We lend science kits to schools, and teachers want film from under the surface of tanks and ponds.
We need a small 3D-printed paddle wheel boat that carries an action camera under water on a course the pupils program.

1. Volume is 50 boats a year, made by our own 3D-printing workshop. Its printer beds are 180 x 180 mm and take rigid filament only.
2. It carries a waterproof camera of up to 0.2 kg, weighed in air and displacing at least 0.16 litre. Our cameras have the standard two-finger foot: 3 mm fingers and an M5 cross screw. The boat's own camera point must be a 1/4-20 tripod thread.
3. With the camera level, the lens is at least 80 mm under the surface. The camera is set by hand anywhere from straight up to straight down. The boat must float in 150 mm of water.
4. A hand setting the camera may push it with 20 N, fore and aft or sideways.
5. Use is in calm fresh water. Tipped 20 degrees, the boat must come back level. Splashes must not stop it.
6. It runs at 0.1 m/s and turns on the spot, both ways.
7. It runs for 3 hours on one set of ordinary AA cells at 4.5 V, drawing no more than 2.5 W. One stop button, on top, cuts the power.
8. It is stored with its camera on in a bin 350 x 200 x 250 mm inside.
9. Without the camera it weighs 550 g at most, so a young child can launch it.
10. It is programmed through USB Micro-B. The electronics must come out as one unit for other lessons.
11. Parts and materials cost no more than 100 euros a boat, without the camera.

## Design

**What the water and the hand ask for**

There are two load cases. Afloat, forces are small: at 0.12 m/s, about 76 cm² of frontal area with a drag coefficient near 1 gives 0.5 x 1000 x 0.12² x 0.0076 = 0.055 N. On the bank, a 20 N push on the camera is hundreds of times that. Drag sizes the drive, and the hand sizes the structure.

**Two floats, with the camera as keel**

The camera must hang in the middle and swing through 180 degrees. A single hull would need a well for its post. It would also roll more: with the same waterplane, 145 x 106 mm in one piece, the metacentric radius is about 25 mm. Two floats 111 mm apart give about 87 mm. I take two floats.

The post is 59.5 mm long, which puts the tilt pivot 85.5 mm under the deck. Turned 90 degrees, the 38 mm deep camera frame then tops out 2.5 mm below the lowest point of the hull. The thumb screw also comes out under the floats. The low camera helps to right the boat.

Pitch is the tender direction, because the floats are only 145 mm long under a raised cell holder. Floats of about 165 mm would still fit the bed and the bin. They would also lift the boat and take the blades partly out of the water, so the axle would have to be set again. I keep 145 mm, and lengthen the floats if the tipping test fails.

**Foam in a printed frame**

A printed float shell 58 mm across with 1.2 mm walls weighs about 48 g, and one pinhole floods it. A length of pool noodle weighs 333 cm³ x 0.03 = 10 g and can't flood beyond its 21 mm bore. Two shells in the same frames would bring the boat to about 575 g, over the limit. Foam is also cheap and needs only a saw.

Each PETG frame is 150 x 75 x 64 mm. It holds the foam in two end sockets 7.5 mm deep. The gap between the end rings is 130 mm, so the float is bent to go in and springs straight. One frame serves both sides, turned round.

**Steering with two motors and no gears**

One driven shaft would need a rudder, and a rudder can't spin the boat on the spot. Two separately driven wheels cost a second motor, but they steer and spin the boat without a rudder.

A 130-size motor gives 1.5 mN m stalled at 4.5 V. At half duty and about 200 rpm that leaves 0.75 mN m. The shaft seal takes about 0.13 of it. The rest, acting 22 mm from the axis, gives 0.028 N a wheel, or about 0.055 N in all. That matches the drag at 0.12 m/s, as an estimate. An in-line gearbox would add torque, but also cost and roughly 20 mm a side. The boat would grow from 308 to 348 mm and leave 1 mm at each end of the bin.

The wheel is 58 mm across with eight blades 17 mm wide. The axle lies 8 mm under the deck and the water about 20.5 mm under it, so the blades dip 29 - 12.5 = 16.5 mm. The wheel sits directly on the 2 mm shaft. This is a weak spot: a 10 N sideways knock at mid-blade, 26 mm from the bush, puts about 330 MPa into the shaft. The wheels are not handles; a guard is still to be drawn.

**Keeping the motors dry with rigid plastic**

The underside of each motor housing is only about 0.5 mm above the water, and with a 0.2 kg camera it lies about 1 mm in it. A soft printed cap would seal by itself, but the printers can't make one. I use rigid PETG with a 1.5 mm O-ring. The gland is 1.1 mm, so the squeeze is 0.4 / 1.5 = 27%. Two M2.5 set screws on the wet side of the ring lock the cap. A greased silicone washer, cut by laser from 0.8 mm sheet, closes the shaft hole. This is meant for splashes, not immersion.

**The box and the path of the hand's push**

The octagonal box is 96 mm across flats and 35 mm high with its lid. It stands on the frames' inner rails. All screws from below end in blind bosses, so no hole passes the floor. Slots in the rails let the box slide 6 mm either way to level the boat for another camera.

The push acts 118 mm below the box: 20 x 0.118 = 2.4 N m. Sideways, the tripod mount tips over its edge, 11 mm from the screws, which puts about 107 N on each M3 screw. Ribs carry this to the hull screws. If the boat is held by its floats, the lifted rail takes 2.36 / 0.043 = 55 N. At 12 x 3 mm the stress near the rail's ends would be about 41 MPa, close to what PETG stands. The boat should be held by the box while the camera is set. Pupils will take it by one float all the same, with the other hand on the camera. That float's rail then takes the whole 2.36 N m as twist, half toward each end. At 3 mm the shear would be 1180 / (0.28 x 12 x 3²) = 39 MPa, where PETG stands about 25, and the rail would break. So both inner rails are 5 mm thick, with M3 x 10 screws through them; the tripod mount's two screws are M3 x 8. The shear is then 1180 / (0.26 x 12 x 5²) = 15 MPa, and the bending stress falls to about 15 MPa too. Still to be worked out are the rail at its 3.4 mm slots and the 2360 / 12 = 197 N pull on each of its screws. The extra 2 mm adds about 9 g and sinks the boat 0.6 mm.

**Printing at fifty a year**

A 3,000 euro mould spread over 50 boats adds 60 euros a boat for one piece. Printing adds no tooling. The frame prints deck down, with supports under the ring crowns and deck dips. The tripod mount lies on its side, so its layers run from screw to screw. The other prints stand on a flat face. The housing's wire holes and the wheel's shaft bore are drilled to size.

**Cells, boards and wires**

Three AA cells sit in a bought waterproof holder on the lid, with the stop switch on top. The two motors take 0.45 W each. The driver board's bridges carry 1.2 A against a stall current of 0.38 A. The controller stands over the driver on six brass standoffs, four of which also carry supply and data. Four screws release the stack, once its power and motor plugs are pulled.

The motor wires arch over the floats and enter through a slot in the lid, closed with sealant that also takes any pull. Inside, a loop lets the lid lift 60 mm. Each pair ends in a keyed plug. With the lid off, a 12 mm hatch in the back wall admits the USB plug.

**Order of assembly and repair**

1. Fit the inserts and the tripod mount to the box.
2. Build each frame with its housing, wired motor, cap and wheel, then screw it to the box.
3. Bend in the floats.
4. Fit the board stack. Lead the motor wires through the lid's slot before their plugs go on, since the plugs don't pass it. Then fit the lid, cell holder and power plug.
5. Screw in the post and hang the camera.

A wheel comes off with one set screw, and a complete side with two hull screws, once its wires are out of their plug and cut free of the slot's sealant.

**Check against the brief**

- Bed and filament: met. The largest print is 150 mm, or 158 mm with its brim, on a 180 mm bed, and all filament is rigid. Volume: printing hours to be added up.
- Camera of 0.2 kg: by estimate the shafts stay 11 mm over the water; to be tested. Dead weight of 0.2 kg on top of the camera is more than the boat carries. The finger joint (3.1 mm gaps, M5) and 1/4-20 thread are met.
- Lens depth: met, about 97 mm against 80. Tilt: met, 90 degrees each way, for frames up to 43 mm deep. Water depth: met, about 122 mm of 150 at the deepest tilt with a 44 mm camera frame.
- Push of 20 N: to be tested, on the 5 mm rails and with the boat held by one float. The inner rail is the weak place.
- Recovery from 20 degrees: to be tested. Righting is estimated to vanish at 33 degrees in pitch, and at 28 with the camera fully tilted. It then also rests about 6 degrees off level, a miss unless sliding the box cures it. A 20 degree roll dips a shaft seal about 29 mm, so it must be made to stand that.
- Splashes: to be tested. The lid has no gasket, the box is not watertight, and with a 0.2 kg camera the motor housings lie about 1 mm in the water. If the lid leaks, it needs a gasket.
- Speed: 0.12 m/s estimated, to be tested. Turning on the spot: met by opposed wheels.
- Three hours: missed at the full 2.5 W. At a mean 1.2 V a cell that takes 2.5 / 3.6 x 3 = 2.1 Ah, and an alkaline AA gives about 1.7. The draw must stay under 2 W, to be tested. Supply voltage and stop button: met, 3 x 1.5 V and one switch on top. Power: to be measured; at half duty the motors leave 1.1 W of those 2 W for the boards. At full duty they take up to 2 x 0.38 x 4.5 = 3.4 W, so the driver's program must cap it.
- Bin (350 x 200 x 250 mm): met. The boat is 308 mm wide, about 165 mm long over the supply lead, and about 202 mm high at the worst tilt.
- Mass: under the 550 g limit by estimate; to be weighed. I budgeted 520 g afloat; the parts add up to about 590 g with a 92 g camera, so about 500 g without it.
- Removable electronics: met, by four screws with the lid off. USB: to be checked, as the port isn't in the model yet.
- Cost: not costed; to be priced against 100 euros before release. Noodle floats, ungeared motors, no rudder and no moulds serve it.

design.py (build123d, millimetres) builds the pieces and their assembly, and ends with product, the parts list, where each made piece names the folder of its shop programs. Its other words: bodies: what moves as one, the first standing still; joins: how the copies of a body hold; joints: a tree, each at 0 in the pose drawn; holds_by: the pair that keeps a setting, or hand, or load; lifted: off the floor for this move; stops: copies that meet at the end of a range; cables: drawn only; order: each copy with the way it comes from, and how far; show: about six seconds of the product at work; prop: only held or worked on; in_place: wound, tied or threaded where it sits; carries: the load of its use; yearly: how many are made in a year; spec: the ratings, loads, sizes and flows of such a product; drives: what moves each axis; tools: tool points with their payload; balances: it walks, flies, swims or balances. Part 1 of 2:

FILE: design.py
"""Paddle wheel boat: a printed catamaran that carries an action camera under water."""

import math

from build123d import *


DECK = 140  # top of the float frames, over the camera's underside
LEAD_IN = 0.4
SLIP = 0.2  # play a side between printed pieces
M3_CLEAR = 3.4
ON_BASE = (Align.CENTER, Align.CENTER, Align.MIN)
HANGING = (Align.CENTER, Align.CENTER, Align.MAX)

# Floats and their frames
FLOAT_X = 55.5
FLOAT_D, FLOAT_BORE = 58, 21  # pool noodle
FRAME_L, FRAME_W = 150, 75
RING_R, RING_DEPTH = 32, 10
END_WALL = 2.5
FLOAT_L = FRAME_L - 2 * END_WALL
WINDOW_R, SPOKE_W, EYE_R, EYE_HOLE_R = 28.6, 11, 12.6, 11
RAIL_T = 3
INNER_RAIL_W, INNER_RAIL_T, INNER_RAIL_BLEND = 12, 5, 7  # stands the twist when the boat is held by one float
OUTER_RAIL_H, OUTER_RAIL_BLEND = 13, 8
APRON_H, APRON_W = 26, 64  # the outer rail deepens behind the motor
DIP_R, DIP_ANGLE = 10, 21
OPENING_R, FRAME_CORNER_R = 5, 6
NOTCH_W, NOTCH_H = 20, 4.5
HULL_BOLT_X = FLOAT_X + RING_R - FRAME_W + INNER_RAIL_W / 2
HULL_BOLT_Y, TRIM = 27, 6  # the box slides TRIM either way to level the boat for a heavier camera

# Motor, 130 size
AXLE_DROP = 8
MOTOR_W, MOTOR_H, MOTOR_L = 20, 15, 25
SHAFT_D, SHAFT_L, SHAFT_OUT = 2, 38, 9.5  # the shaft's back end stands out of the rear boss
NOSE_D, NOSE_L = 6, 1.6
TAIL_D, TAIL_L = 10, 2
CAN_WALL, END_CAP_L, END_CAP_WALL = 0.6, 5, 1.5
BUSH_D, BUSH_L, BUSH_BORE = 4.8, 1.6, 2.04
MAGNET_BORE, MAGNET_L, MAGNET_ARC = 13.2, 13, 90
ARMATURE_D, ARMATURE_L, ARMATURE_Z = 12.6, 9, -9.5
COMMUTATOR_D, COMMUTATOR_L = 4, 4.5
BRUSH_T, BRUSH_W, BRUSH_Z, TAB_H = 0.2, 1.6, -21.5, 9.4

# Motor housing and cap
POD_W, POD_H, POD_L, POD_R = 28, 24, 21, 4
CAP_W, CAP_H, CAP_OUT, CAP_R = 24, 20, 13.5, 2.5
CAP_SPIGOT, CAP_PLAY, CAP_END_GAP = 9.5, 0.1, 0.3
CAP_SCREW_D, CAP_SCREW_L, CAP_SCREW_X, CAP_SCREW_Z, CAP_SCREW_PILOT, CAP_SCREW_SEAT_D = 2.5, 3, 3, 18, 2.1, 2.6  # from below, on the wet side of the O-ring
MOTOR_PLAY, GRIP_RIB, GRIP_RIB_R, GRIP_RIB_L, GRIP_RIB_X = 0.1, 0.14, 0.7, 4.5, 5.4  # a side; tapered ribs take up the play at both ends of the motor
SEAL_CORD, SEAL_GROOVE, SEAL_GROOVE_W, SEAL_AT = 1.5, 1, 1.8, 2.9  # squeezed 27%, and 20% with the cap pushed aside
POD_BACK, POD_SKIN = 6, 2
TAIL_POCKET_L = 4.5  # takes the motor's rear boss, and lets the shaft's back end run free
SHAFT_HOLE_D, GLAND_D, GLAND_L = 2.6, 7, 1.1  # GLAND_L: beyond the motor's nose, with room for the seal to swell
SHAFT_SEAL_D, SHAFT_SEAL_BORE, SHAFT_SEAL_T = 7.2, 1.9, 0.8  # 0.2 tight in the gland and 0.1 on the shaft
POD_SCREWS = [(-11, 3), (11, 3), (0, -9.5)]
POD_SCREW_D, POD_SCREW_CLEAR, POD_SCREW_HEAD, POD_PILOT, POD_PILOT_L = 2, 2.3, 4.5, 1.7, 5.6
WIRE_D, WIRE_RISE = 1.4, 8.4
WIRE_HOLE_D, WIRE_HOLE_PITCH = 1.25, 2.8  # grips and seals the silicone insulation

# Paddle wheel
WHEEL_D, BLADES, BLADE_W, BLADE_T = 58, 8, 17, 2.5
HUB_D, HUB_L, HUB_GAP = 12, 14.5, 0.5
WHEEL_BORE, WHEEL_BORE_L = 2.05, 8
SET_SCREW_D, SET_SCREW_L, SET_SCREW_AT = 2.5, 5, 3.5
HUB_INSERT_D, HUB_INSERT_SINK = 3.5, 0.3
WHEEL_TURNS = (7, 5)

# Box and lid
BOX_AF, BOX_H, BOX_R, WALL = 96, 33, 8, 2
LID_T = 2
LIP_H, LIP_T, LIP_LEAD, REBATE, REBATE_RAMP = 5, 2, 0.6, 0.8, 2
NUB_L, NUB_H, NUB_RAMP, NUB_HOLD, NUB_DROP, NUB_ANGLES = 16, 0.8, 2.4, 55, 3, (45, 135, 225, 315)  # each catches 0.6 deep
PRY_X, PRY_W, PRY_H = 12.5, 6, 1.5
SLOT_W, SLOT_H, SLOT_Y = 4.8, 3.4, 38.5
EAR_X, EAR_PILOT, EAR_BOSS_D = 44.5, 1.9, 7
PLUG_HOLE_D = 8.7
HATCH_W, HATCH_LAP, HATCH_LAP_T = 12, 2, 1  # with the lid off it takes the moulding of a USB Micro-B plug
BEAD_D, BEAD_OVER, BEAD_UNDER, SLOT_WIRE_X, SLOT_WIRE_Y = 7.5, 1, 2.5, 1, 0.8  # sealant round the wires in the slot
BOARD_Z, POST_D, PEG_D, PEG_H = 10, 8, 2.8, 2.5
RIB_H, RIB_T, CROSS_RIB_T = 7, 1.6, 3
INSERT_D, INSERT_L, INSERT_HOLE_L, HULL_BOSS_H = 4, 4, 6, 7.5

# Tripod mount; 1/4-20 UNC tripod thread (ISO 1222) in a 3/8-16 UNC insert
MOUNT_W, MOUNT_L, MOUNT_T, MOUNT_BEVEL = 22, 50, 7, 1
MOUNT_Y = -8  # the camera hangs forward of the middle and balances the plug and the wires
MOUNT_BOLT_Y, MOUNT_HEAD_D = HULL_BOLT_Y + MOUNT_Y, 7.4
MOUNT_KEY_L, MOUNT_KEY_H = 14, 3
TRIPOD_D, TRIPOD_PITCH = 6.35, 25.4 / 20
BUSHING_D, BUSHING_PITCH, BUSHING_L, BUSHING_PILOT = 9.525, 25.4 / 16, 9, 8.3

# Boards
BOARD_T, BOARD_HOLE = 1.6, 3.2
DRIVER_AF, DRIVER_R, DRIVER_HOLE_R = 84, 3, 41
DRIVER_SCREW_ANGLES = (67.5, 157.5, 247.5, 337.5)
DRIVER_PEG_ANGLES = (22.5, 112.5, 202.5, 292.5)
TOUCH_PADS, TOUCH_R, TOUCH_PITCH, TOUCH_SIDE, TOUCH_HOLE = 4, 38, 6, 225, 2.5
CONTROLLER_D, PAD_R = 50.6, 22
PAD_ANGLES = [side + step * 20 for side in (0, 180) for step in range(-3, 4)]
STANDOFF_ANGLES = (120, 140, 160, -60, -40, -20)
STANDOFF_L, STANDOFF_AF = 12, 4.7
JACK_W, JACK_L, JACK_H, JACK_AXIS, JACK_FRONT = 9, 14.4, 11, 6.5, 44.5  # 5.5 x 2.1 barrel jack
JACK_PINS, JACK_PIN_Y, JACK_PIN_HOLE = [(0, 0), (0, 6), (-4.7, 3)], 30.8, 1.6
TERMINAL_X, TERMINAL_PITCH = 35, 3.5
SOCKET_Y, SOCKET_PITCH, SOCKET_PIN, SOCKET_PIN_HOLE = 5, 2.5, 0.64, 1  # JST XH, two ways, one for each motor
SOCKET_W, SOCKET_L, SOCKET_H, SOCKET_WALL, SOCKET_FLOOR, SOCKET_FRONT, SOCKET_KEY_W = 5.75, 7.4, 7, 0.8, 2, 2.35, 1.5
MATED_H, PIN_GRIP = 9.8, 0.04
BARREL_D, BARREL_BORE, BARREL_L = 5.5, 2.1, 9
PLUG_NECK_D, PLUG_NECK_L, PLUG_W, PLUG_H, PLUG_L, PLUG_BLOCK_L, PLUG_PITCH = 8.5, 7, 14, 13, 25, 7, 5

# Cell holder for three AA cells (IEC LR6)
CASE_L, CASE_W, CASE_R, CASE_WALL = 80, 52, 3, 1.5
TUB_H, COVER_H, SEAM = 12, 8.5, 0.5
CASE_EAR_W, CASE_EAR_H, CASE_EAR_SEAT = 8, 5, 3
CLASP_X, CLASP_W, HINGE_OUT, LATCH_OUT = 26, 9, 2.5, 6
HINGE_LUG_W, HINGE_LUG_H = 6, 3
BUTTON_AT, BUTTON_D, BUTTON_H = (32, 11), 6, 3.5
OUTLET_Y, OUTLET_Z = -17, 14.5
CELL_D, CELL_L, CELL_PITCH, CELL_X = 14.3, 50.3, 15.5, -9
CONTACT_T, CONTACT_W, CONTACT_LIP, CONTACT_GRIP, SPRING_L = 0.4, 9, 0.8, 0.06, 4.5
BUTTON_NECK_D = 5

# Camera and its post; the finger joint is the action camera standard, 3 mm fingers on an M5 screw
COLLAR_D, COLLAR_H, BULB_D, BULB_H = 22, 5, 19, 15.5
LOCK_WHEEL_D, LOCK_WHEEL_H, STUD_L = 32, 4, 6
STEM_D, STEM_L = 18, 35  # it takes the thumb screw and the camera's whole swing below the floats
ADAPTER_D, ADAPTER_H, PIVOT_DROP = 20, 8.5, 19
FINGER_D, FINGER_T, FINGER_GAP, PIVOT_D = 15, 3, 3.1, 5
NUT_AF, NUT_BOSS_L = 8, 4
CAMERA, CAMERA_L, CAMERA_R, LENS_PLATE = 38, 36, 5, 29
CRADLE_W, CRADLE_H, CRADLE_L, CRADLE_R, CRADLE_LATCH = 44, 44, 38, 8, 2.5
TILT = 90
POST_L = COLLAR_H + BULB_H + LOCK_WHEEL_H + STEM_L
PIVOT_Z = DECK - MOUNT_T - POST_L - PIVOT_DROP
CAMERA_DROP = PIVOT_Z - CRADLE_H / 2

POD_X = FLOAT_X + RING_R
AXLE_Z = DECK - AXLE_DROP
FINGER_PITCH = FINGER_T + FINGER_GAP
FORK_HALF = FINGER_PITCH + FINGER_T / 2
BAY_L = CELL_L + SPRING_L + 2 * CONTACT_T
CELL_Z = CASE_WALL + CELL_D / 2
PLUG_RISE = BOARD_Z + BOARD_T + JACK_AXIS


def polar(radius, angle):
    return radius * math.cos(math.radians(angle)), radius * math.sin(math.radians(angle))


def octagon(across_flats, corner):
    with BuildSketch(mode=Mode.PRIVATE) as outline:
        RegularPolygon(across_flats / 2, 8, major_radius=False, rotation=22.5)
        fillet(outline.vertices(), corner)
    return outline.sketch


def double_d(width, height, corner):
    """A circle with two flats: the section of the motor and of what holds it."""
    with BuildSketch(mode=Mode.PRIVATE) as outline:
        Circle(width / 2)
        Rectangle(2 * width, height, mode=Mode.INTERSECT)
        fillet([v for v in outline.vertices() if abs(v.Y) > 1], corner)
    return outline.sketch


def rim(part, z):
    """The edges of a part that lie in the plane at height z."""
    return part.edges().filter_by(Plane.XY).filter_by_position(Axis.Z, z - 0.01, z + 0.01)


# ---------------------------------------------------------------- hull


def make_float_frame():
    """About the float's axis; the motor's side is +x."""
    inner, under, outer_face = RING_R - FRAME_W, RING_R - INNER_RAIL_T, RING_R - RAIL_T
    half_open = FRAME_L / 2 - RING_DEPTH
    dip_x, dip_z = polar(RING_R + DIP_R, 90 - DIP_ANGLE)
    dip_end = (dip_x + math.sqrt(DIP_R**2 - (dip_z - RING_R) ** 2), RING_R)
    blend_angle = 180 - math.degrees(math.asin((under - INNER_RAIL_BLEND) / (RING_R + INNER_RAIL_BLEND)))
    blend_end = (polar(RING_R + INNER_RAIL_BLEND, blend_angle)[0], under)
    rail_foot, apron_foot = RING_R - OUTER_RAIL_H, RING_R - APRON_H
    with BuildPart() as frame:
        with BuildSketch(Plane.XZ):
            with BuildLine():
                Polyline(blend_end, (inner, under), (inner, RING_R), (0, RING_R))
                RadiusArc((0, RING_R), polar(RING_R, 90 - DIP_ANGLE), RING_R)
                RadiusArc(polar(RING_R, 90 - DIP_ANGLE), dip_end, -DIP_R)
                Polyline(dip_end, (RING_R, RING_R), (RING_R, 0))
                ThreePointArc((RING_R, 0), (0, -RING_R), polar(RING_R, blend_angle))
                RadiusArc(polar(RING_R, blend_angle), blend_end, -INNER_RAIL_BLEND)
            make_face()
        extrude(amount=FRAME_L / 2, both=True)
        uprights = frame.edges().filter_by(Axis.Z).group_by(Axis.X)
        fillet(uprights[0], FRAME_CORNER_R)
        # Open top, open inner side
        with BuildSketch():
            with Locations(((inner + INNER_RAIL_W + outer_face) / 2, 0)):
                RectangleRounded(FRAME_W - INNER_RAIL_W - RAIL_T, 2 * half_open, OPENING_R)
        extrude(amount=2 * RING_R, both=True, mode=Mode.SUBTRACT)
        with Locations((0, 0, under)):
            Box(FRAME_W, 2 * half_open, 2 * RING_R, align=(Align.MAX, Align.CENTER, Align.MAX), mode=Mode.SUBTRACT)
        # Window under the outer rail, with the apron behind the motor
        with BuildSketch(Plane.YZ) as window:
            with BuildLine():
                Polyline((-APRON_W / 2, rail_foot), (-half_open, rail_foot), (-half_open, -2 * RING_R), (half_open, -2 * RING_R), (half_open, rail_foot), (APRON_W / 2, rail_foot))
                for side in (-1, 1):
                    Spline((side * APRON_W / 2, rail_foot), (0, apron_foot), tangents=[(-side, 0), (-side, 0)])
            make_face()
            fillet([v for v in window.vertices().group_by(Axis.Y)[-1] if abs(v.X) > APRON_W / 2 + 1], OUTER_RAIL_BLEND)
        extrude(amount=2 * RING_R, mode=Mode.SUBTRACT)
        # Sockets for the float, and the spoked ends
        Cylinder(FLOAT_D / 2, FLOAT_L, rotation=(90, 0, 0), mode=Mode.SUBTRACT)
        with BuildSketch(Plane.XZ) as spoked:
            Circle(WINDOW_R)
            for angle in (45, -45):
                Rectangle(2 * FLOAT_D, SPOKE_W, rotation=angle, mode=Mode.SUBTRACT)
            Circle(EYE_R, mode=Mode.SUBTRACT)
            fillet([v for v in spoked.vertices() if abs(v.Y) > 1], 0.5)
            Circle(EYE_HOLE_R)
        extrude(amount=FRAME_L, both=True, mode=Mode.SUBTRACT)
        # Notch for the motor wires
        notch_r = (NOTCH_W**2 / 4 + NOTCH_H**2) / (2 * NOTCH_H)
        with BuildSketch(Plane.YZ):
            with Locations((0, RING_R - NOTCH_H + notch_r)):
                Circle(notch_r)
        extrude(amount=2 * RING_R, mode=Mode.SUBTRACT)
        with Locations(*[Plane((outer_face, y, RING_R - AXLE_DROP + z), z_dir=(-1, 0, 0)) for y, z in POD_SCREWS]):
            CounterSinkHole(POD_SCREW_CLEAR / 2, POD_SCREW_HEAD / 2, RAIL_T, 90)
        # Slots for the hull screws
        with BuildSketch(Plane.XY.offset(RING_R)):
            with Locations(*[(HULL_BOLT_X - FLOAT_X, y) for y in (-HULL_BOLT_Y, HULL_BOLT_Y)]):
                SlotCenterToCenter(2 * TRIM, M3_CLEAR, rotation=90)
        extrude(amount=-INNER_RAIL_T, mode=Mode.SUBTRACT)
    return frame.part


def make_float():
    with BuildPart() as noodle:
        with BuildSketch(Plane.XZ):
            Circle(FLOAT_D / 2)
            Circle(FLOAT_BORE / 2, mode=Mode.SUBTRACT)
        extrude(amount=FLOAT_L / 2, both=True)
    return noodle.part


def snap_section(play=0.0):
    """Section of a nub on the box's wall, and with play of its groove in the lid: a shallow ramp in, and under y = 0 a steep flank that holds until the lid is prised."""
    wall, flank = BOX_AF / 2 - WALL + REBATE, 1 / math.tan(math.radians(NUB_HOLD))
    with BuildSketch(mode=Mode.PRIVATE) as section:
        Polygon((wall, -NUB_H * flank), (wall, NUB_RAMP + 2 * play), (wall - NUB_H - play, LEAD_IN + 2 * play), (wall - NUB_H - play, play * flank), align=None)
    return section.sketch


def hull_bolts():
    return [(x, y) for x in (HULL_BOLT_X, -HULL_BOLT_X) for y in (-HULL_BOLT_Y, HULL_BOLT_Y)]


def mount_bolts():
    return [(0, MOUNT_Y + y) for y in (-MOUNT_BOLT_Y, MOUNT_BOLT_Y)]


def make_box():
    pocket_w, pocket_l, pocket_h = MOUNT_W + 2 * SLIP, MOUNT_KEY_L + 2 * SLIP, MOUNT_KEY_H + 0.5
    room, rebate = octagon(BOX_AF - 2 * WALL, BOX_R - WALL), octagon(BOX_AF - 2 * (WALL - REBATE), BOX_R - WALL + REBATE)
    rebate_z = BOX_H - LIP_H - LEAD_IN
    with BuildPart() as box:
        extrude(octagon(BOX_AF, BOX_R), BOX_H)
        chamfer(rim(box, 0), LEAD_IN)
        extrude(Plane.XY.offset(WALL) * room, BOX_H, mode=Mode.SUBTRACT)
        # Rebate for the lid's lip; its foot slopes, and leads the lid's tongue in
        extrude(Plane.XY.offset(rebate_z) * rebate, BOX_H, mode=Mode.SUBTRACT)
        extrude(Plane.XY.offset(rebate_z) * rebate, REBATE_RAMP + 1, dir=(0, 0, -1), taper=math.degrees(math.atan(REBATE / REBATE_RAMP)), mode=Mode.SUBTRACT)
        chamfer(box.faces().sort_by(Axis.Z)[-1].inner_wires()[0].edges(), 0.3)
        for angle in NUB_ANGLES:
            extrude(Plane.XZ.rotated((0, 0, angle)) * Pos(0, BOX_H - NUB_DROP) * snap_section(), NUB_L / 2, both=True)
        # Posts for the driver board: four take inserts, four locate it by pegs
        with Locations(*[polar(DRIVER_HOLE_R, a) for a in DRIVER_SCREW_ANGLES + DRIVER_PEG_ANGLES]):
            with Locations((0, 0, WALL)):
                Cylinder(POST_D / 2, BOARD_Z - WALL, align=ON_BASE)
        with Locations(*[(*polar(DRIVER_HOLE_R, a), BOARD_Z) for a in DRIVER_PEG_ANGLES]):
            Cylinder(PEG_D / 2, PEG_H, align=ON_BASE)
        chamfer(rim(box, BOARD_Z + PEG_H), LEAD_IN)
        with Locations(*[(*polar(DRIVER_HOLE_R, a), BOARD_Z) for a in DRIVER_SCREW_ANGLES]):
            CounterSinkHole(INSERT_D / 2, INSERT_D / 2 + LEAD_IN, INSERT_HOLE_L, 90)
        # Ribs lead the camera's load from the tripod mount's screws to the hull screws and the walls
        with BuildSketch(Plane.XY.offset(WALL)):
            with Locations(*mount_bolts()):
                Rectangle(2 * HULL_BOLT_X, CROSS_RIB_T)
            with GridLocations(2 * HULL_BOLT_X, 0, 2, 1):
                Rectangle(RIB_T, 2 * HULL_BOLT_Y)
            Rectangle(RIB_T, BOX_AF - WALL)
        extrude(amount=RIB_H - WALL)
        # Closed pocket in the floor for the tripod mount's key
        with BuildSketch(Plane.XY.offset(WALL)):
            with Locations((0, MOUNT_Y)):
                RectangleRounded(pocket_w + 2 * WALL, pocket_l + 2 * WALL, WALL)
        extrude(amount=pocket_h)
        with Locations((0, MOUNT_Y)):
            Box(pocket_w, pocket_l, pocket_h, align=ON_BASE, mode=Mode.SUBTRACT)
        chamfer([e for e in rim(box, 0) if e.center().length < MOUNT_L / 2], LEAD_IN)
        # Blind bosses take the inserts of the hull's and the mount's screws from below, so that no hole passes the floor
        with Locations(*hull_bolts(), *mount_bolts()):
            Cylinder(POST_D / 2, HULL_BOSS_H, align=ON_BASE)
            with Locations(Plane.XY.rotated((180, 0, 0))):
                CounterSinkHole(INSERT_D / 2, INSERT_D / 2 + LEAD_IN, INSERT_HOLE_L, 90)
        # Hatch in the back wall for the power plug and the programming lead, and two notches for the blade that prises the lid off
        with BuildSketch(Plane.XZ.offset(-BOX_AF / 2)):
            with Locations((0, PLUG_RISE)):
                Circle(PLUG_HOLE_D / 2)
                Rectangle(HATCH_W, BOX_H, align=(Align.CENTER, Align.MIN))
            with Locations((0, BOX_H)):
                Rectangle(HATCH_W / math.sqrt(2) + 2 * LEAD_IN, HATCH_W / math.sqrt(2) + 2 * LEAD_IN, rotation=45)
            with Locations((-PRY_X, BOX_H), (PRY_X, BOX_H)):
                Rectangle(PRY_W, 2 * PRY_H)
        extrude(amount=WALL, mode=Mode.SUBTRACT)
    return box.part


def make_lid():
    """z = 0 lies on the box's rim."""
    lip_af, lip_r = BOX_AF - 2 * (WALL - REBATE + SLIP), BOX_R - WALL + REBATE - SLIP
    with BuildPart() as lid:
        extrude(octagon(lip_af, lip_r), -LIP_H)
        chamfer(rim(lid, -LIP_H), LIP_LEAD)
        with BuildSketch():
            add(octagon(lip_af - 2 * LIP_T, lip_r - LIP_T))
            with GridLocations(2 * EAR_X, 0, 2, 1):
                Circle(EAR_BOSS_D / 2, mode=Mode.SUBTRACT)
        extrude(amount=-LIP_H, mode=Mode.SUBTRACT)
        extrude(octagon(BOX_AF, BOX_R), LID_T)
        chamfer(rim(lid, LID_T), LEAD_IN)
        for angle in NUB_ANGLES:
            extrude(Plane.XZ.rotated((0, 0, angle)) * Pos(0, -NUB_DROP) * snap_section(SLIP / 2), NUB_L / 2 + LEAD_IN, both=True, mode=Mode.SUBTRACT)
        # A tongue shuts the box's hatch down to the plug, and laps its edges from inside; its chamfered end finds the hatch
        lap_y, tongue_end = BOX_AF / 2 - WALL - SLIP, PLUG_RISE + SLIP - BOX_H
        with BuildSketch():
            with Locations((0, lap_y)):
                Rectangle(HATCH_W - 2 * SLIP, WALL + SLIP, align=(Align.CENTER, Align.MIN))
                Rectangle(HATCH_W + 2 * HATCH_LAP, HATCH_LAP_T, align=(Align.CENTER, Align.MAX))
        extrude(amount=tongue_end)
        chamfer([e for e in rim(lid, tongue_end) if lap_y - SLIP < e.center().Y < lap_y + WALL], LIP_LEAD)
        with Locations((0, BOX_AF / 2, PLUG_RISE - BOX_H)):
            Cylinder(PLUG_HOLE_D / 2, 4 * WALL, rotation=(90, 0, 0), mode=Mode.SUBTRACT)
        with BuildSketch():
            with Locations((0, SLOT_Y)):
                RectangleRounded(SLOT_W, SLOT_H, 1)
        extrude(amount=LID_T, mode=Mode.SUBTRACT)
        with GridLocations(2 * EAR_X, 0, 2, 1):
            Hole(EAR_PILOT / 2)
    return lid.part


def make_slot_seal():
    """Sealant with a head on each face of the lid: it shuts the slot round the motor wires, and takes a pull on them. z = 0 is the lid's underside"""
    with BuildPart() as sealant:
        with BuildSketch():
            RectangleRounded(SLOT_W, SLOT_H, 1)
        extrude(amount=LID_T)
        Cylinder(BEAD_D / 2, BEAD_UNDER, align=HANGING)
        with Locations((0, 0, LID_T)):
            Cylinder(BEAD_D / 2, BEAD_OVER, align=ON_BASE)
        fillet(rim(sealant, -BEAD_UNDER) + rim(sealant, LID_T + BEAD_OVER), 0.8)
        with GridLocations(2 * SLOT_WIRE_X, 2 * SLOT_WIRE_Y, 2, 2):
            Hole(WIRE_D / 2)
    return sealant.part


def make_tripod_mount():
    """z = 0 lies against the box's underside. A key locates it, and two screws draw it tight"""
    with BuildPart() as mount:
        Box(MOUNT_W, MOUNT_L, MOUNT_T, align=HANGING)
        chamfer(rim(mount, -MOUNT_T).filter_by(Axis.X), MOUNT_BEVEL)
        Box(MOUNT_W, MOUNT_KEY_L, MOUNT_KEY_H, align=ON_BASE)
        chamfer(rim(mount, MOUNT_KEY_H), LEAD_IN)
        with Locations(*[Plane((0, y, -MOUNT_T), z_dir=(0, 0, -1)) for y in (-MOUNT_BOLT_Y, MOUNT_BOLT_Y)]):
            CounterBoreHole(M3_CLEAR / 2, MOUNT_HEAD_D / 2, MOUNT_T - RAIL_T)
        # Pilot for the insert, a teardrop so that it prints lying down
        with BuildSketch():
            Circle(BUSHING_PILOT / 2)
            Rectangle(BUSHING_PILOT / 2, BUSHING_PILOT / 2, rotation=-45, align=(Align.MIN, Align.MIN))
        extrude(amount=MOUNT_T + MOUNT_KEY_H, both=True, mode=Mode.SUBTRACT)
    return mount.part


# ---------------------------------------------------------------- wheel drive; z runs outboard along the shaft, y is up


def cap_section(offset=0.0):
    return double_d(CAP_W + 2 * offset, CAP_H + 2 * offset, CAP_R + offset)


def motor_pocket():
    return double_d(MOTOR_W + 2 * MOTOR_PLAY, MOTOR_H + 2 * MOTOR_PLAY, 1)


def grip_ribs():
    """Where the ribs' axes stand in the wall of the motor's pocket: two along each flat and one on each round side."""
    sunk = MOTOR_PLAY + GRIP_RIB_R - GRIP_RIB
    return [(x, side * (MOTOR_H / 2 + sunk)) for side in (-1, 1) for x in (-GRIP_RIB_X, GRIP_RIB_X)] + [(side * (MOTOR_W / 2 + sunk), 0) for side in (-1, 1)]


def cap_screws(y, z):
    """The cap screws' axes at that height and station, looking down."""
    return [Plane((x, y, z), x_dir=(1, 0, 0), z_dir=(0, -1, 0)) for x in (-CAP_SCREW_X, CAP_SCREW_X)]


def make_motor_housing():
    with BuildPart() as pod:
        extrude(double_d(POD_W, POD_H, POD_R), POD_L)
        chamfer(rim(pod, POD_L), 0.6)
        extrude(Plane.XY.offset(POD_BACK) * motor_pocket(), POD_L, mode=Mode.SUBTRACT)
        extrude(Plane.XY.offset(POD_L - CAP_SPIGOT - CAP_END_GAP) * cap_section(CAP_PLAY), POD_L, mode=Mode.SUBTRACT)
        chamfer(pod.faces().sort_by(Axis.Z)[-1].inner_wires()[0].edges(), 0.5)
        with Locations(*[(x, y, POD_BACK) for x, y in grip_ribs()]):
            Cone(GRIP_RIB_R, GRIP_RIB_R - 1.5 * GRIP_RIB, GRIP_RIB_L, align=ON_BASE)
        with Locations((0, 0, POD_BACK)):
            Hole(TAIL_D / 2 + SLIP, TAIL_POCKET_L)
        # Room for the solder tabs, and the way out for their wires, with a funnel to thread them
        with BuildSketch(Plane.XY.offset(POD_SKIN)):
            with Locations((0, WIRE_RISE)):
                RectangleRounded(9, 2.8, 0.6)
        extrude(amount=POD_L - CAP_SPIGOT - POD_SKIN, mode=Mode.SUBTRACT)
        with Locations(*[(side * WIRE_HOLE_PITCH / 2, WIRE_RISE, POD_SKIN) for side in (-1, 1)]):
            CounterSinkHole(WIRE_HOLE_D / 2, WIRE_HOLE_D / 2 + 0.5, POD_SKIN, 90)
        with Locations(*POD_SCREWS):
            Cylinder(POD_PILOT / 2, POD_PILOT_L, align=ON_BASE, mode=Mode.SUBTRACT)
        # Pilots for the two set screws that lock the cap in
        with Locations(*cap_screws(-POD_H / 2, CAP_SCREW_Z)):
            Hole(CAP_SCREW_PILOT / 2, CAP_SCREW_L)
    return pod.part


def make_motor_cap():
    """z = 0 is the end that goes into the housing."""
    length, seat = CAP_SPIGOT + CAP_OUT, POD_BACK + MOTOR_L - (POD_L - CAP_SPIGOT)
    groove_z = SEAL_AT - SEAL_GROOVE_W / 2 - SEAL_GROOVE
    with BuildPart() as cap:
        extrude(cap_section(), length)
        chamfer(rim(cap, length), 1.5)
        # Groove for the O-ring, its overhanging flank sloped for printing
        with BuildSketch(Plane.XY.offset(groove_z)):
            Circle(CAP_W)
            add(cap_section(-SEAL_GROOVE), mode=Mode.SUBTRACT)
        extrude(amount=SEAL_GROOVE + SEAL_GROOVE_W, mode=Mode.SUBTRACT)
        extrude(Plane.XY.offset(groove_z) * cap_section(), SEAL_GROOVE, taper=45)
        extrude(motor_pocket(), seat, mode=Mode.SUBTRACT)
        chamfer(rim(cap, 0), LEAD_IN)
        with Locations(*[(x, y, seat) for x, y in grip_ribs()]):
            Cone(GRIP_RIB_R - 1.5 * GRIP_RIB, GRIP_RIB_R, GRIP_RIB_L, align=HANGING)
        # Gland for the shaft seal, which the motor's nose keeps in
        with Locations(Plane((0, 0, seat), z_dir=(0, 0, -1))):
            CounterSinkHole(GLAND_D / 2, GLAND_D / 2 + LEAD_IN, NOSE_L + GLAND_L, 90)
        Hole(SHAFT_HOLE_D / 2)
        # Blind seats for the tips of the cap screws
        with Locations(*cap_screws(-CAP_H / 2, CAP_SCREW_Z - POD_L + CAP_SPIGOT)):
            Hole(CAP_SCREW_SEAT_D / 2, CAP_SCREW_L - (POD_H - CAP_H) / 2)
    return cap.part


def make_shaft_seal():
    with BuildPart() as seal:
        Cylinder(SHAFT_SEAL_D / 2, SHAFT_SEAL_T, align=ON_BASE)
        Hole(SHAFT_SEAL_BORE / 2)
    return seal.part


def make_cap_seal():
    """An O-ring as it lies stretched round the cap"""
    path = cap_section((CAP_PLAY - SEAL_GROOVE) / 2).wire()
    with BuildPart() as seal:
        with BuildSketch(Plane(path @ 0, z_dir=path % 0)):
            Circle(SEAL_CORD / 2)
        sweep(path=path)
    return seal.part


def make_paddle_wheel():
    """z = 0 is the hub's end toward the motor."""
    with BuildPart() as wheel:
        with BuildSketch(Plane.XY.offset(HUB_L)):
            with PolarLocations(0, BLADES // 2, angular_range=180):
                RectangleRounded(WHEEL_D, BLADE_T, 0.6)
        extrude(amount=BLADE_W)
        Cylinder(HUB_D / 2, HUB_L + BLADE_W, align=ON_BASE)
        chamfer(rim(wheel, 0), LEAD_IN)
        with Locations(Plane.XY.rotated((180, 0, 0))):
            CounterSinkHole(WHEEL_BORE / 2, WHEEL_BORE / 2 + 0.3, WHEEL_BORE_L, 90)
        with Locations(Plane((HUB_D / 2, 0, SET_SCREW_AT), z_dir=(1, 0, 0))):
            CounterBoreHole(SET_SCREW_D / 2 + 0.1, HUB_INSERT_D / 2, HUB_INSERT_SINK + INSERT_L, HUB_D / 2)
    return wheel.part


def make_motor_can():
    """z = 0 is the motor's front face."""
    with BuildPart() as can:
        extrude(double_d(MOTOR_W, MOTOR_H, 1), END_CAP_L - MOTOR_L)
        fillet(rim(can, 0), 0.8)
        Cylinder(NOSE_D / 2, NOSE_L, align=ON_BASE)
        extrude(Plane.XY.offset(-CAN_WALL) * double_d(MOTOR_W - 2 * CAN_WALL, MOTOR_H - 2 * CAN_WALL, 0.4), -MOTOR_L, mode=Mode.SUBTRACT)
        with Locations((0, 0, -CAN_WALL)):
            Cylinder(BUSH_D / 2, BUSH_L, align=ON_BASE, mode=Mode.SUBTRACT)
        Hole(SHAFT_D / 2 + 0.5)
    return can.part


def make_motor_bush():
    with BuildPart() as bush:
        Cylinder(BUSH_D / 2, BUSH_L, align=ON_BASE)
        Hole(BUSH_BORE / 2)
    return bush.part


def make_motor_magnet():
    with BuildPart() as magnet:
        with BuildSketch(Plane.XZ.rotated((0, 0, -MAGNET_ARC / 2))):
            with Locations((MAGNET_BORE / 2, 0)):
                Rectangle(MOTOR_W / 2 - CAN_WALL - MAGNET_BORE / 2, MAGNET_L, align=(Align.MIN, Align.CENTER))
        revolve(axis=Axis.Z, revolution_arc=MAGNET_ARC)
    return magnet.part


def make_motor_end_cap():
    with BuildPart() as cap:
        extrude(Plane.XY.offset(-MOTOR_L) * double_d(MOTOR_W, MOTOR_H, 1), END_CAP_L)
        extrude(Plane.XY.offset(END_CAP_WALL - MOTOR_L) * double_d(MOTOR_W - 2 * END_CAP_WALL, MOTOR_H - 2 * END_CAP_WALL, 0.5), END_CAP_L, mode=Mode.SUBTRACT)
        with Locations((0, 0, -MOTOR_L)):
            Cylinder(TAIL_D / 2, TAIL_L, align=HANGING)
        Hole(BUSH_BORE / 2, MOTOR_L + TAIL_L)
        with Locations(*[(side * (COMMUTATOR_D + BRUSH_T) / 2, 0, BRUSH_Z) for side in (-1, 1)]):
            Box(BRUSH_T, TAB_H, BRUSH_W, align=(Align.CENTER, Align.MIN, Align.CENTER), mode=Mode.SUBTRACT)
    return cap.part


def make_motor_brush():
    """A leaf that bears on the commutator and ends outside as the solder tab."""
    with BuildPart() as brush:
        with BuildSketch(Plane.YZ):
            with Locations(((TAB_H - COMMUTATOR_D / 2) / 2, 0)):
                SlotOverall(TAB_H + COMMUTATOR_D / 2, BRUSH_W)
            with Locations((WIRE_RISE, 0)):
                Circle(0.4, mode=Mode.SUBTRACT)
        extrude(amount=BRUSH_T / 2, both=True)
    return brush.part


def make_motor_rotor():
    """Shaft, three-pole armature with its windings, commutator and thrust collar."""
    with BuildPart() as rotor:
        with Locations((0, 0, SHAFT_OUT)):
            Cylinder(SHAFT_D / 2, SHAFT_L, align=HANGING)
        chamfer(rim(rotor, SHAFT_OUT), 0.2)
        with BuildSketch(Plane.XY.offset(ARMATURE_Z)):
            Circle(ARMATURE_D / 2)
            Circle(ARMATURE_D / 2 - 1, mode=Mode.SUBTRACT)
            with PolarLocations(ARMATURE_D / 2, 3, start_angle=60):
                Rectangle(4, 1.6, mode=Mode.SUBTRACT)
            with PolarLocations(0, 3):
                Rectangle(ARMATURE_D / 2 - 0.5, 2, align=(Align.MIN, Align.CENTER))
            Circle(2)
        extrude(amount=ARMATURE_L / 2, both=True)
        for angle in (0, 120, 240):
            with BuildSketch(Plane.YZ.rotated((0, 0, angle)).offset(1.8)):
                with Locations((0, ARMATURE_Z)):
                    SlotOverall(ARMATURE_L + 4, 5.2, rotation=90)
            extrude(amount=2.6)
        with Locations((0, 0, END_CAP_WALL - MOTOR_L + 0.1)):
            Cylinder(COMMUTATOR_D / 2 - 0.01, COMMUTATOR_L, align=ON_BASE)
        with Locations((0, 0, -CAN_WALL - 0.1)):
            Cylinder(COMMUTATOR_D / 2, 1.5, align=HANGING)
    return rotor.part


# ---------------------------------------------------------------- electronics


def socket_pins():
    """Ways 1 and 2 of the left motor's socket, then of the right one's."""
    return [side * SOCKET_Y + lead * SOCKET_PITCH / 2 for side in (-1, 1) for lead in (-1, 1)]


def touch_pads():
    return [tuple(Vector(TOUCH_R, (n - (TOUCH_PADS - 1) / 2) * TOUCH_PITCH).rotate(Axis.Z, TOUCH_SIDE))[:2] for n in range(TOUCH_PADS)]


def make_driver_board():
    with BuildPart() as board:
        extrude(octagon(DRIVER_AF, DRIVER_R), BOARD_T)
        with Locations(*[polar(DRIVER_HOLE_R, a) for a in DRIVER_SCREW_ANGLES + DRIVER_PEG_ANGLES], *[polar(PAD_R, a) for a in STANDOFF_ANGLES]):
            Hole(BOARD_HOLE / 2)
        with Locations(*[(x, JACK_PIN_Y + y) for x, y in JACK_PINS]):
            Hole(JACK_PIN_HOLE / 2)
        with Locations(*[(TERMINAL_X, y) for y in socket_pins()]):
            Hole(SOCKET_PIN_HOLE / 2)
        with Locations(*touch_pads()):
            Hole(TOUCH_HOLE / 2)
    return board.part


def make_controller_board():
    with BuildPart() as board:
        Cylinder(CONTROLLER_D / 2, BOARD_T, align=ON_BASE)
        with Locations(*[polar(PAD_R, a) for a in PAD_ANGLES]):
            Hole(BOARD_HOLE / 2)
    return board.part


def make_standoff():
    with BuildPart() as standoff:
        with BuildSketch():
            RegularPolygon(STANDOFF_AF / 2, 6, major_radius=False)
            Circle(1.5, mode=Mode.SUBTRACT)
        extrude(amount=STANDOFF_L)
    return standoff.part


def make_power_jack():
    """About its centre pin's leg; the mouth looks along +y."""
    mouth = Plane((0, JACK_FRONT - JACK_PIN_Y, JACK_AXIS), x_dir=(1, 0, 0), z_dir=(0, -1, 0))
    with BuildPart() as jack:
        with BuildSketch(mouth):
            Circle(JACK_W / 2 - 0.3)
            Rectangle(JACK_W - 0.6, JACK_AXIS, align=(Align.CENTER, Align.MAX))
        extrude(amount=JACK_L)
        with BuildSketch(mouth):
            with Locations((0, JACK_H / 2 - JACK_AXIS)):
                Rectangle(JACK_W, JACK_H)
        extrude(amount=3.5)
        with BuildSketch(mouth):
            Circle(BARREL_D / 2)
            Circle(BARREL_BORE / 2 - 0.05, mode=Mode.SUBTRACT)
        extrude(amount=BARREL_L + 0.5, mode=Mode.SUBTRACT)
        with Locations(*[(x, y, 2) for x, y in JACK_PINS]):
            Box(1.2, 0.8, 2 + BOARD_T + 1.5, align=HANGING)
    return jack.part


def plug_section(play=0.0):
    """A motor plug seen from above, about its pins; its two keys look along -x."""
    with BuildSketch(mode=Mode.PRIVATE) as outline:
        with Locations((SOCKET_W / 2 - SOCKET_FRONT, 0)):
            Rectangle(SOCKET_W - 2 * (SOCKET_WALL + play), SOCKET_L - 2 * (SOCKET_WALL + play))
        with Locations(*[(-SOCKET_FRONT, side * SOCKET_PITCH / 2) for side in (-1, 1)]):
            Rectangle(2 * SOCKET_WALL, SOCKET_KEY_W - 2 * play, align=(Align.MIN, Align.CENTER))
    return outline.sketch


def make_motor_socket():
    """About its pins; it opens upward."""
    with BuildPart() as socket:
        with Locations((-SOCKET_FRONT, 0)):
            Box(SOCKET_W, SOCKET_L, SOCKET_H, align=(Align.MIN, Align.CENTER, Align.MIN))
        extrude(Plane.XY.offset(SOCKET_FLOOR) * plug_section(), SOCKET_H, mode=Mode.SUBTRACT)
        with Locations(*[(0, side * SOCKET_PITCH / 2, SOCKET_H - 1) for side in (-1, 1)]):
            Box(SOCKET_PIN, SOCKET_PIN, SOCKET_H + BOARD_T + 0.5, align=HANGING)
    return socket.part


def make_motor_plug():
    """As it stands in its socket; its crimped contacts grip the pins, and the wires leave upward."""
    with BuildPart() as plug:
        extrude(Plane.XY.offset(SOCKET_FLOOR) * plug_section(0.05), MATED_H - SOCKET_FLOOR)
        with Locations((SOCKET_W / 2 - SOCKET_FRONT, 0, MATED_H)):
            Box(SOCKET_W - 2 * SOCKET_WALL, SOCKET_L, 0.8, align=HANGING)
        with Locations(*[(0, side * SOCKET_PITCH / 2, MATED_H) for side in (-1, 1)]):
            Box(SOCKET_PIN - PIN_GRIP, SOCKET_PIN, MATED_H, align=HANGING, mode=Mode.SUBTRACT)
            Box(2, 2, 3, align=HANGING, mode=Mode.SUBTRACT)
    return plug.part


def make_power_plug():
    """Barrel plug with two screw terminals; z runs out of the jack from its mouth, y is up."""
    with BuildPart() as plug:
        with BuildSketch(Plane.XY.offset(PLUG_NECK_L)):
            RectangleRounded(PLUG_NECK_D, PLUG_NECK_D, PLUG_NECK_D / 2 - 0.2)
        with BuildSketch(Plane.XY.offset(2 * PLUG_NECK_L)):
            RectangleRounded(PLUG_W, PLUG_H, 2)
        loft()
        extrude(plug.faces().sort_by(Axis.Z)[-1], PLUG_L - 2 * PLUG_NECK_L)
        Cylinder(PLUG_NECK_D / 2 - 0.1, PLUG_NECK_L, align=ON_BASE)
        Cylinder(BARREL_D / 2, BARREL_L, align=HANGING)
        chamfer(rim(plug, -BARREL_L), LEAD_IN)
        Cylinder(BARREL_BORE / 2, BARREL_L, align=HANGING, mode=Mode.SUBTRACT)
        with Locations((0, 0, PLUG_L)):
            Box(2 * PLUG_PITCH + 1, PLUG_H - 2, PLUG_BLOCK_L, align=ON_BASE)
        for x in (-PLUG_PITCH / 2, PLUG_PITCH / 2):
            with Locations((x, 0, PLUG_L + PLUG_BLOCK_L)):
                Box(3, 3, 4, align=HANGING, mode=Mode.SUBTRACT)
            with Locations(Plane((x, PLUG_H / 2 - 1, PLUG_L + PLUG_BLOCK_L / 2), z_dir=(0, 1, 0))):
                Hole(1.7, 1.5)
                with Locations((0, 0, -0.3)):
                    Cylinder(1.5, 1.2, align=HANGING)
                    Box(3, 0.5, 0.6, align=HANGING, mode=Mode.SUBTRACT)
    return plug.part


# ---------------------------------------------------------------- cell holder; z = 0 stands on the lid


def make_cell_tub():
    with BuildPart() as tub:
        with BuildSketch():
            RectangleRounded(CASE_L, CASE_W, CASE_R)
        extrude(amount=TUB_H)
        fillet(rim(tub, 0), 1)
        with BuildSketch():
            SlotOverall(BOX_AF, CASE_EAR_W)
        extrude(amount=CASE_EAR_H)
        fillet([e for e in rim(tub, CASE_EAR_H) if abs(e.center().X) > CASE_L / 2 + 0.5], 0.8)
        with BuildSketch(Plane.XY.offset(CASE_WALL)):
            RectangleRounded(CASE_L - 2 * CASE_WALL, CASE_W - 2 * CASE_WALL, CASE_R - CASE_WALL)
        extrude(amount=TUB_H, mode=Mode.SUBTRACT)
        with Locations(*[(x, 0, CASE_EAR_H) for x in (-EAR_X, EAR_X)]):
            CounterBoreHole(1.2, 2.3, CASE_EAR_H - CASE_EAR_SEAT)
        # Cell bay: end walls and two ribs
        with Locations(*[(CELL_X + side * (BAY_L + 1) / 2, 0, CASE_WALL) for side in (-1, 1)]):
            Box(1, CASE_W - 2 * CASE_WALL, CELL_D - 1, align=ON_BASE)
        with Locations(*[(CELL_X, side * CELL_PITCH / 2, CASE_WALL) for side in (-1, 1)]):
            Box(CELL_L - 10, 0.8, CELL_D / 2 + 1, align=ON_BASE)
        # Slots into which the contact plates are pushed
        for side in (-1, 1):
            for y, width in ((-side * CELL_PITCH, CONTACT_W), (side * CELL_PITCH / 2, CONTACT_W + CELL_PITCH)):
                with Locations(Pos(CELL_X + side * BAY_L / 2, y, CELL_Z) * Rot(0, 0, 90 + side * 90)):
                    with Locations((0, 0, CONTACT_W / 2)):
                        Box(CONTACT_T + CONTACT_LIP, width + 2 * CONTACT_LIP, (CELL_D + CONTACT_W) / 2, align=(Align.MIN, Align.CENTER, Align.MAX))
                    Box(CONTACT_T, width - CONTACT_GRIP, CONTACT_W, align=(Align.MIN, Align.CENTER, Align.CENTER), mode=Mode.SUBTRACT)
                    Box(CONTACT_T + CONTACT_LIP, width - CONTACT_LIP, CONTACT_W, align=(Align.MIN, Align.CENTER, Align.CENTER), mode=Mode.SUBTRACT)
        # Hinge knuckles in front, latches behind
        for x in (-CLASP_X, CLASP_X):
            with BuildSketch(Plane.YZ.offset(x)):
                Polygon((-CASE_W / 2, 1), (-CASE_W / 2, TUB_H), (-CASE_W / 2 - HINGE_OUT, TUB_H), (-CASE_W / 2 - HINGE_OUT, TUB_H - 4), (-CASE_W / 2 - 1, 1), align=None)
                back, hook = CASE_W / 2, TUB_H + SEAM + 1.5
                Polygon((back, 1), (back + LATCH_OUT, 1), (back + LATCH_OUT, TUB_H - 2), (back + 3.5, hook + 1.5), (back + 2.2, hook + 1.5), (back + 1.5, hook), (back + 2.2, hook), (back + 2.2, 3), (back, 3), align=None)
            extrude(amount=CLASP_W / 2, both=True)
            with Locations((x, -CASE_W / 2, TUB_H)):
                Box(HINGE_LUG_W + 2 * SLIP, HINGE_OUT, HINGE_LUG_H + SLIP, align=(Align.CENTER, Align.MAX, Align.MAX), mode=Mode.SUBTRACT)
    return tub.part


def make_cell_gasket():
    with BuildPart() as gasket:
        with BuildSketch():
            RectangleRounded(CASE_L, CASE_W, CASE_R)
            RectangleRounded(CASE_L - 2 * CASE_WALL, CASE_W - 2 * CASE_WALL, CASE_R - CASE_WALL, mode=Mode.SUBTRACT)
        extrude(amount=SEAM)
    return gasket.part


def make_cell_cover():
    """z = 0 lies on the gasket."""
    with BuildPart() as cover:
        with BuildSketch():
            RectangleRounded(CASE_L, CASE_W, CASE_R)
        extrude(amount=COVER_H, taper=3)
        fillet(rim(cover, COVER_H), 2)
        with BuildSketch():
            RectangleRounded(CASE_L - 2 * CASE_WALL, CASE_W - 2 * CASE_WALL, CASE_R - CASE_WALL)
        extrude(amount=COVER_H - CASE_WALL, taper=3, mode=Mode.SUBTRACT)
        with Locations(*[(x, CASE_W / 2 + 0.75, 0) for x in (-CLASP_X, CLASP_X)]):
            Box(CLASP_W, 2.5, 1.5, align=ON_BASE)
        # Hinge lugs, which lie between the cheeks of the tub's knuckles
        for x in (-CLASP_X, CLASP_X):
            with BuildSketch(Plane.YZ.offset(x)) as lug:
                front, foot = -CASE_W / 2, -SEAM - HINGE_LUG_H
                Polygon((front - 0.1, foot), (front - 0.1, 0), (front + 0.5, 0), (front + 0.5, 2.5), (front - HINGE_OUT, 0), (front - HINGE_OUT, foot), align=None)
                fillet(lug.vertices().group_by(Axis.Y)[0], 1)
            extrude(amount=HINGE_LUG_W / 2, both=True)
        with Locations(BUTTON_AT):
            Hole(BUTTON_NECK_D / 2)
        with BuildSketch(Plane.YZ.offset(CASE_L / 2)):
            with Locations((OUTLET_Y, OUTLET_Z - TUB_H - SEAM)):
                SlotOverall(2 * (WIRE_D + SLIP), WIRE_D + SLIP)
        extrude(amount=-2 * CASE_WALL, mode=Mode.SUBTRACT)
    return cover.part


def make_power_switch():
    """Latching push switch, held in the cover by its rubber boot; z = 0 lies against the cover's inside."""
    with BuildPart() as switch:
        Cylinder(BUTTON_NECK_D / 2, CASE_WALL, align=ON_BASE)
        with Locations((0, 0, CASE_WALL)):
            Cylinder(BUTTON_D / 2, BUTTON_H, align=ON_BASE)
        fillet(rim(switch, CASE_WALL + BUTTON_H), 1)
        Box(8, 8, 8, align=HANGING)
        with Locations((0, -5, -4), (-5, 0, -4)):
            Box(2, 2, 0.4)
    return switch.part


def make_cell_contact(span=0.0):
    with BuildPart() as plate:
        with BuildSketch(Plane.YZ):
            RectangleRounded(span + CONTACT_W, CONTACT_W, 1)
        extrude(amount=CONTACT_T / 2, both=True)
    return plate.part


def make_cell_bridge():
    return make_cell_contact(CELL_PITCH)


def make_cell_spring():
    with BuildPart() as spring:
        Cone(4, 2.5, SPRING_L, align=ON_BASE)
        Cone(3.4, 1.9, SPRING_L, align=ON_BASE, mode=Mode.SUBTRACT)
    return spring.part


def make_cell():
    with BuildPart() as cell:
        Cylinder(CELL_D / 2, CELL_L - 1.2, align=ON_BASE)
        fillet(cell.edges().filter_by(GeomType.CIRCLE), 0.5)
        Cylinder(2.55, CELL_L, align=ON_BASE)
    return cell.part


# ---------------------------------------------------------------- camera


def make_tripod_insert():
    with BuildPart() as insert:
        Cylinder(BUSHING_D / 2, BUSHING_L, align=ON_BASE)
        Hole(TRIPOD_D / 2)
        Box(BUSHING_D, 1.2, 1, align=ON_BASE, mode=Mode.SUBTRACT)
    return insert.part


def make_camera_post():
    """z = 0 bears on the tripod mount."""
    foot = -COLLAR_H - BULB_H
    with BuildPart() as post:
        with BuildSketch(Plane.XZ):
            with BuildLine():
                Polyline((BULB_D / 2 - 2.5, foot), (0, foot), (0, 0), (COLLAR_D / 2, 0), (COLLAR_D / 2, 1 - COLLAR_H), (COLLAR_D / 2 - 1, -COLLAR_H), (BULB_D / 2 - 1, -COLLAR_H))
                ThreePointArc((BULB_D / 2 - 1, -COLLAR_H), (BULB_D / 2, foot + BULB_H / 2), (BULB_D / 2 - 2.5, foot))
            make_face()
        revolve(axis=Axis.Z)
        with BuildSketch(Plane.XY.offset(foot)):
            Circle(LOCK_WHEEL_D / 2)
            with PolarLocations(LOCK_WHEEL_D / 2 + 0.4, 24):
                Circle(1, mode=Mode.SUBTRACT)
        extrude(amount=-LOCK_WHEEL_H)
        with Locations((0, 0, -POST_L)):
            Cylinder(STEM_D / 2, STEM_L, align=ON_BASE)
        chamfer(rim(post, -POST_L), 0.6)
        with Locations((0, 0, STUD_L)):
            Cylinder(TRIPOD_D / 2, POST_L + 2 * STUD_L, align=HANGING)
        chamfer(rim(post, STUD_L) + rim(post, -POST_L - STUD_L), 0.6)
    return post.part

def finger(reach):
    """Side view of a finger that reaches from the pivot to z = reach."""
    with BuildSketch(mode=Mode.PRIVATE) as outline:
        Circle(FINGER_D / 2)
        with Locations((0, reach / 2)):
            Rectangle(FINGER_D, abs(reach))
        Circle(PIVOT_D / 2 + 0.1, mode=Mode.SUBTRACT)
    return outline.sketch


def make_camera_adapter():
    """About the pivot."""
    with BuildPart() as adapter:
        for x in (-FINGER_PITCH, 0, FINGER_PITCH):
            extrude(Plane.YZ.offset(x) * finger(PIVOT_DROP - ADAPTER_H), FINGER_T / 2, both=True)
        with BuildSketch(Plane.XY.offset(PIVOT_DROP)):
            RectangleRounded(ADAPTER_D, 2 * (CAMERA_DROP - CRADLE_H / 2), 7)
        extrude(amount=-ADAPTER_H)
        with Locations((0, 0, PIVOT_DROP)):
            Hole(TRIPOD_D / 2, STUD_L + 1.5)
        with BuildSketch(Plane.YZ.offset(-FORK_HALF)):
            Circle(6)
            RegularPolygon(NUT_AF / 2 + 0.05, 6, major_radius=False, mode=Mode.SUBTRACT)
        extrude(amount=-NUT_BOSS_L)
    return adapter.part


def make_camera_frame():
    """About the lens axis, which looks along -y."""
    with BuildPart() as cradle:
        with BuildSketch(Plane.XZ):
            RectangleRounded(CRADLE_W, CRADLE_H, CRADLE_R)
        extrude(amount=CRADLE_L / 2, both=True)
        chamfer(cradle.edges().filter_by(Plane.XZ), 1)
        with BuildSketch(Plane.XZ):
            RectangleRounded(CRADLE_W + 2 * CRADLE_LATCH, CRADLE_H / 2, CRADLE_LATCH)
        extrude(amount=CRADLE_L / 3, both=True)
        with BuildSketch(Plane.XZ.offset(CAMERA_L / 2)):
            RectangleRounded(CAMERA, CAMERA, CAMERA_R)
        extrude(amount=-CRADLE_L, mode=Mode.SUBTRACT)
        with BuildSketch(Plane.XZ):
            RectangleRounded(CAMERA - 4, CAMERA - 4, CAMERA_R - 2)
        extrude(amount=CRADLE_L, mode=Mode.SUBTRACT)
        for x in (-FINGER_PITCH / 2, FINGER_PITCH / 2):
            extrude(Plane.YZ.offset(x) * Pos(0, CAMERA_DROP) * finger(CRADLE_H / 2 - CAMERA_DROP), FINGER_T / 2, both=True)
    return cradle.part


def make_camera():
    with BuildPart() as camera:
        with BuildSketch(Plane.XZ):
            RectangleRounded(CAMERA, CAMERA, CAMERA_R)
        extrude(amount=CAMERA_L / 2, both=True)
        with BuildSketch(Plane.XZ.offset(CAMERA_L / 2)):
            RectangleRounded(LENS_PLATE, LENS_PLATE, 2)
        extrude(amount=-1, mode=Mode.SUBTRACT)
    return camera.part


def make_lens_cover():
    with BuildPart() as glass:
        with BuildSketch(Plane.XZ):
            RectangleRounded(LENS_PLATE, LENS_PLATE, 2)
        extrude(amount=1, both=True)
    return glass.part


def make_thumb_screw():
    """z = 0 bears on the adapter; the M5 shank points to -z."""
    with BuildPart() as screw:
        with BuildSketch(Plane.XY.offset(7)):
            Circle(5.5)
            with PolarLocations(0, 3):
                with Locations((4, 0)):
                    SlotOverall(9, 4)
        extrude(amount=8)
        Cylinder(5, 7, align=ON_BASE)
        Cylinder(PIVOT_D / 2, 20, align=HANGING)
        chamfer(rim(screw, -20), 0.5)
    return screw.part


# ---------------------------------------------------------------- standard parts


def pan_screw(d, length, head_d, head_h):
    with BuildPart() as screw:
        Cylinder(head_d / 2, head_h, align=ON_BASE)
        fillet(rim(screw, head_h), head_h / 2)
        Cylinder(d / 2, length, align=HANGING)
        chamfer(rim(screw, -length), d / 8)
        with Locations((0, 0, head_h)):
            for angle in (0, 90):
                Box(d, d / 5, head_h / 2, rotation=(0, 0, angle), align=HANGING, mode=Mode.SUBTRACT)
    return screw.part


def sems_screw(length):
    """M3 with a captive spring washer and plain washer; z = 0 is the plain washer's underside."""
    with BuildPart() as screw:
        with Locations((0, 0, 1.2)):
            add(pan_screw(3, length, 5.6, 2.4))
        Cylinder(2.75, 1.2, align=ON_BASE)
        Cylinder(3.5, 0.5, align=ON_BASE)
    return screw.part


def make_hull_screw():
    return sems_screw(10)


def make_mount_screw():
    return sems_screw(8)


def make_board_screw():
    return pan_screw(3, 6, 5.6, 2.4)


def make_holder_screw():
    return pan_screw(2.2, 9.5, 4.2, 1.8)


def make_housing_screw():
    with BuildPart() as screw:
        Cone(POD_SCREW_D / 2, POD_SCREW_HEAD / 2, (POD_SCREW_HEAD - POD_SCREW_D) / 2, align=HANGING)
        Cylinder(POD_SCREW_D / 2, 8, align=HANGING)
        with BuildSketch():
            RegularPolygon(0.65, 6, major_radius=False)
        extrude(amount=-0.8, mode=Mode.SUBTRACT)
    return screw.part


def grub_screw(d, length, key_depth):
    with BuildPart() as screw:
        Cylinder(d / 2, length, align=HANGING)
        chamfer(rim(screw, -length), 0.3)
        with BuildSketch():
            RegularPolygon(0.65, 6, major_radius=False)
        extrude(amount=-key_depth, mode=Mode.SUBTRACT)
    return screw.part


def make_set_screw():
    return grub_screw(SET_SCREW_D, SET_SCREW_L, 1.56)


def make_cap_screw():
    return grub_screw(CAP_SCREW_D, CAP_SCREW_L, 1.17)


def make_dome_nut():
    with BuildPart() as nut:
        Cylinder(3.8, 10, align=ON_BASE)
        fillet(rim(nut, 10), 3.6)
        with BuildSketch():
            RegularPolygon(NUT_AF / 2, 6, major_radius=False)
        extrude(amount=4)
        Cylinder(PIVOT_D / 2, 6, align=ON_BASE, mode=Mode.SUBTRACT)
    return nut.part


def heat_set_insert(outside, thread_d):
    with BuildPart() as insert:
        Cylinder(outside / 2, INSERT_L, align=HANGING)
        Hole(thread_d / 2)
    return insert.part


def make_box_insert():
    return heat_set_insert(INSERT_D, 3)


def make_hub_insert():
    return heat_set_insert(HUB_INSERT_D, SET_SCREW_D)


# ---------------------------------------------------------------- assembly

LID_Z = DECK + BOX_H
CASE_Z = LID_Z + LID_T
DRIVER_Z = DECK + BOARD_Z
DRIVER_TOP = DRIVER_Z + BOARD_T
CONTROLLER_Z = DRIVER_TOP + STANDOFF_L
PLUG_Z = DECK + PLUG_RISE
SWITCH_Z = CASE_Z + TUB_H + SEAM + COVER_H - CASE_WALL

if __name__ == "__main__":
    sides = [Rot(0, 0, 0), Rot(0, 0, 180)]  # right, left
    flip = Rot(180, 0, 0)
    floats = [side * Pos(FLOAT_X, 0, DECK - RING_R) for side in sides]
    pods = [side * Pos(POD_X, 0, AXLE_Z) * Plane.YZ.location for side in sides]
    motors = [pod * Pos(0, 0, POD_BACK + MOTOR_L) for pod in pods]
    wheels = [pod * Pos(0, 0, POD_L + CAP_OUT + HUB_GAP) * Rot(0, 0, turn) for pod, turn in zip(pods, WHEEL_TURNS)]
    bolts = [Pos(x, y, DECK) for x, y in hull_bolts() + mount_bolts()]
    sockets = [Pos(TERMINAL_X, y, DRIVER_TOP) for y in (-SOCKET_Y, SOCKET_Y)]
    posts = [Pos(*polar(DRIVER_HOLE_R, a), DRIVER_Z) for a in DRIVER_SCREW_ANGLES]
    pads = [Pos(*polar(PAD_R, a), DRIVER_TOP) for a in STANDOFF_ANGLES]
    bay = Pos(CELL_X, 0, CASE_Z + CELL_Z)
    cells = [bay * Pos(0, row * CELL_PITCH, 0) * Rot(0, way * 90, 0) * Pos(0, 0, CONTACT_T - BAY_L / 2) for row, way in ((-1, -1), (0, 1), (1, -1))]
    plate_x = (BAY_L - CONTACT_T) / 2
    pivot = Pos(0, MOUNT_Y, PIVOT_Z)
    lens_axis = Pos(0, MOUNT_Y, PIVOT_Z - CAMERA_DROP)

    frame, noodle, housing, cap, wheel = make_float_frame(), make_float(), make_motor_housing(), make_motor_cap(), make_paddle_wheel()
    can, bush, magnet, end_cap, brush, rotor = make_motor_can(), make_motor_bush(), make_motor_magnet(), make_motor_end_cap(), make_motor_brush(), make_motor_rotor()
    seal, hull_screw, mount_screw, board_screw, holder_screw = make_cap_seal(), make_hull_screw(), make_mount_screw(), make_board_screw(), make_holder_screw()
    housing_screw, set_screw, insert, hub_insert, standoff = make_housing_screw(), make_set_screw(), make_box_insert(), make_hub_insert(), make_standoff()
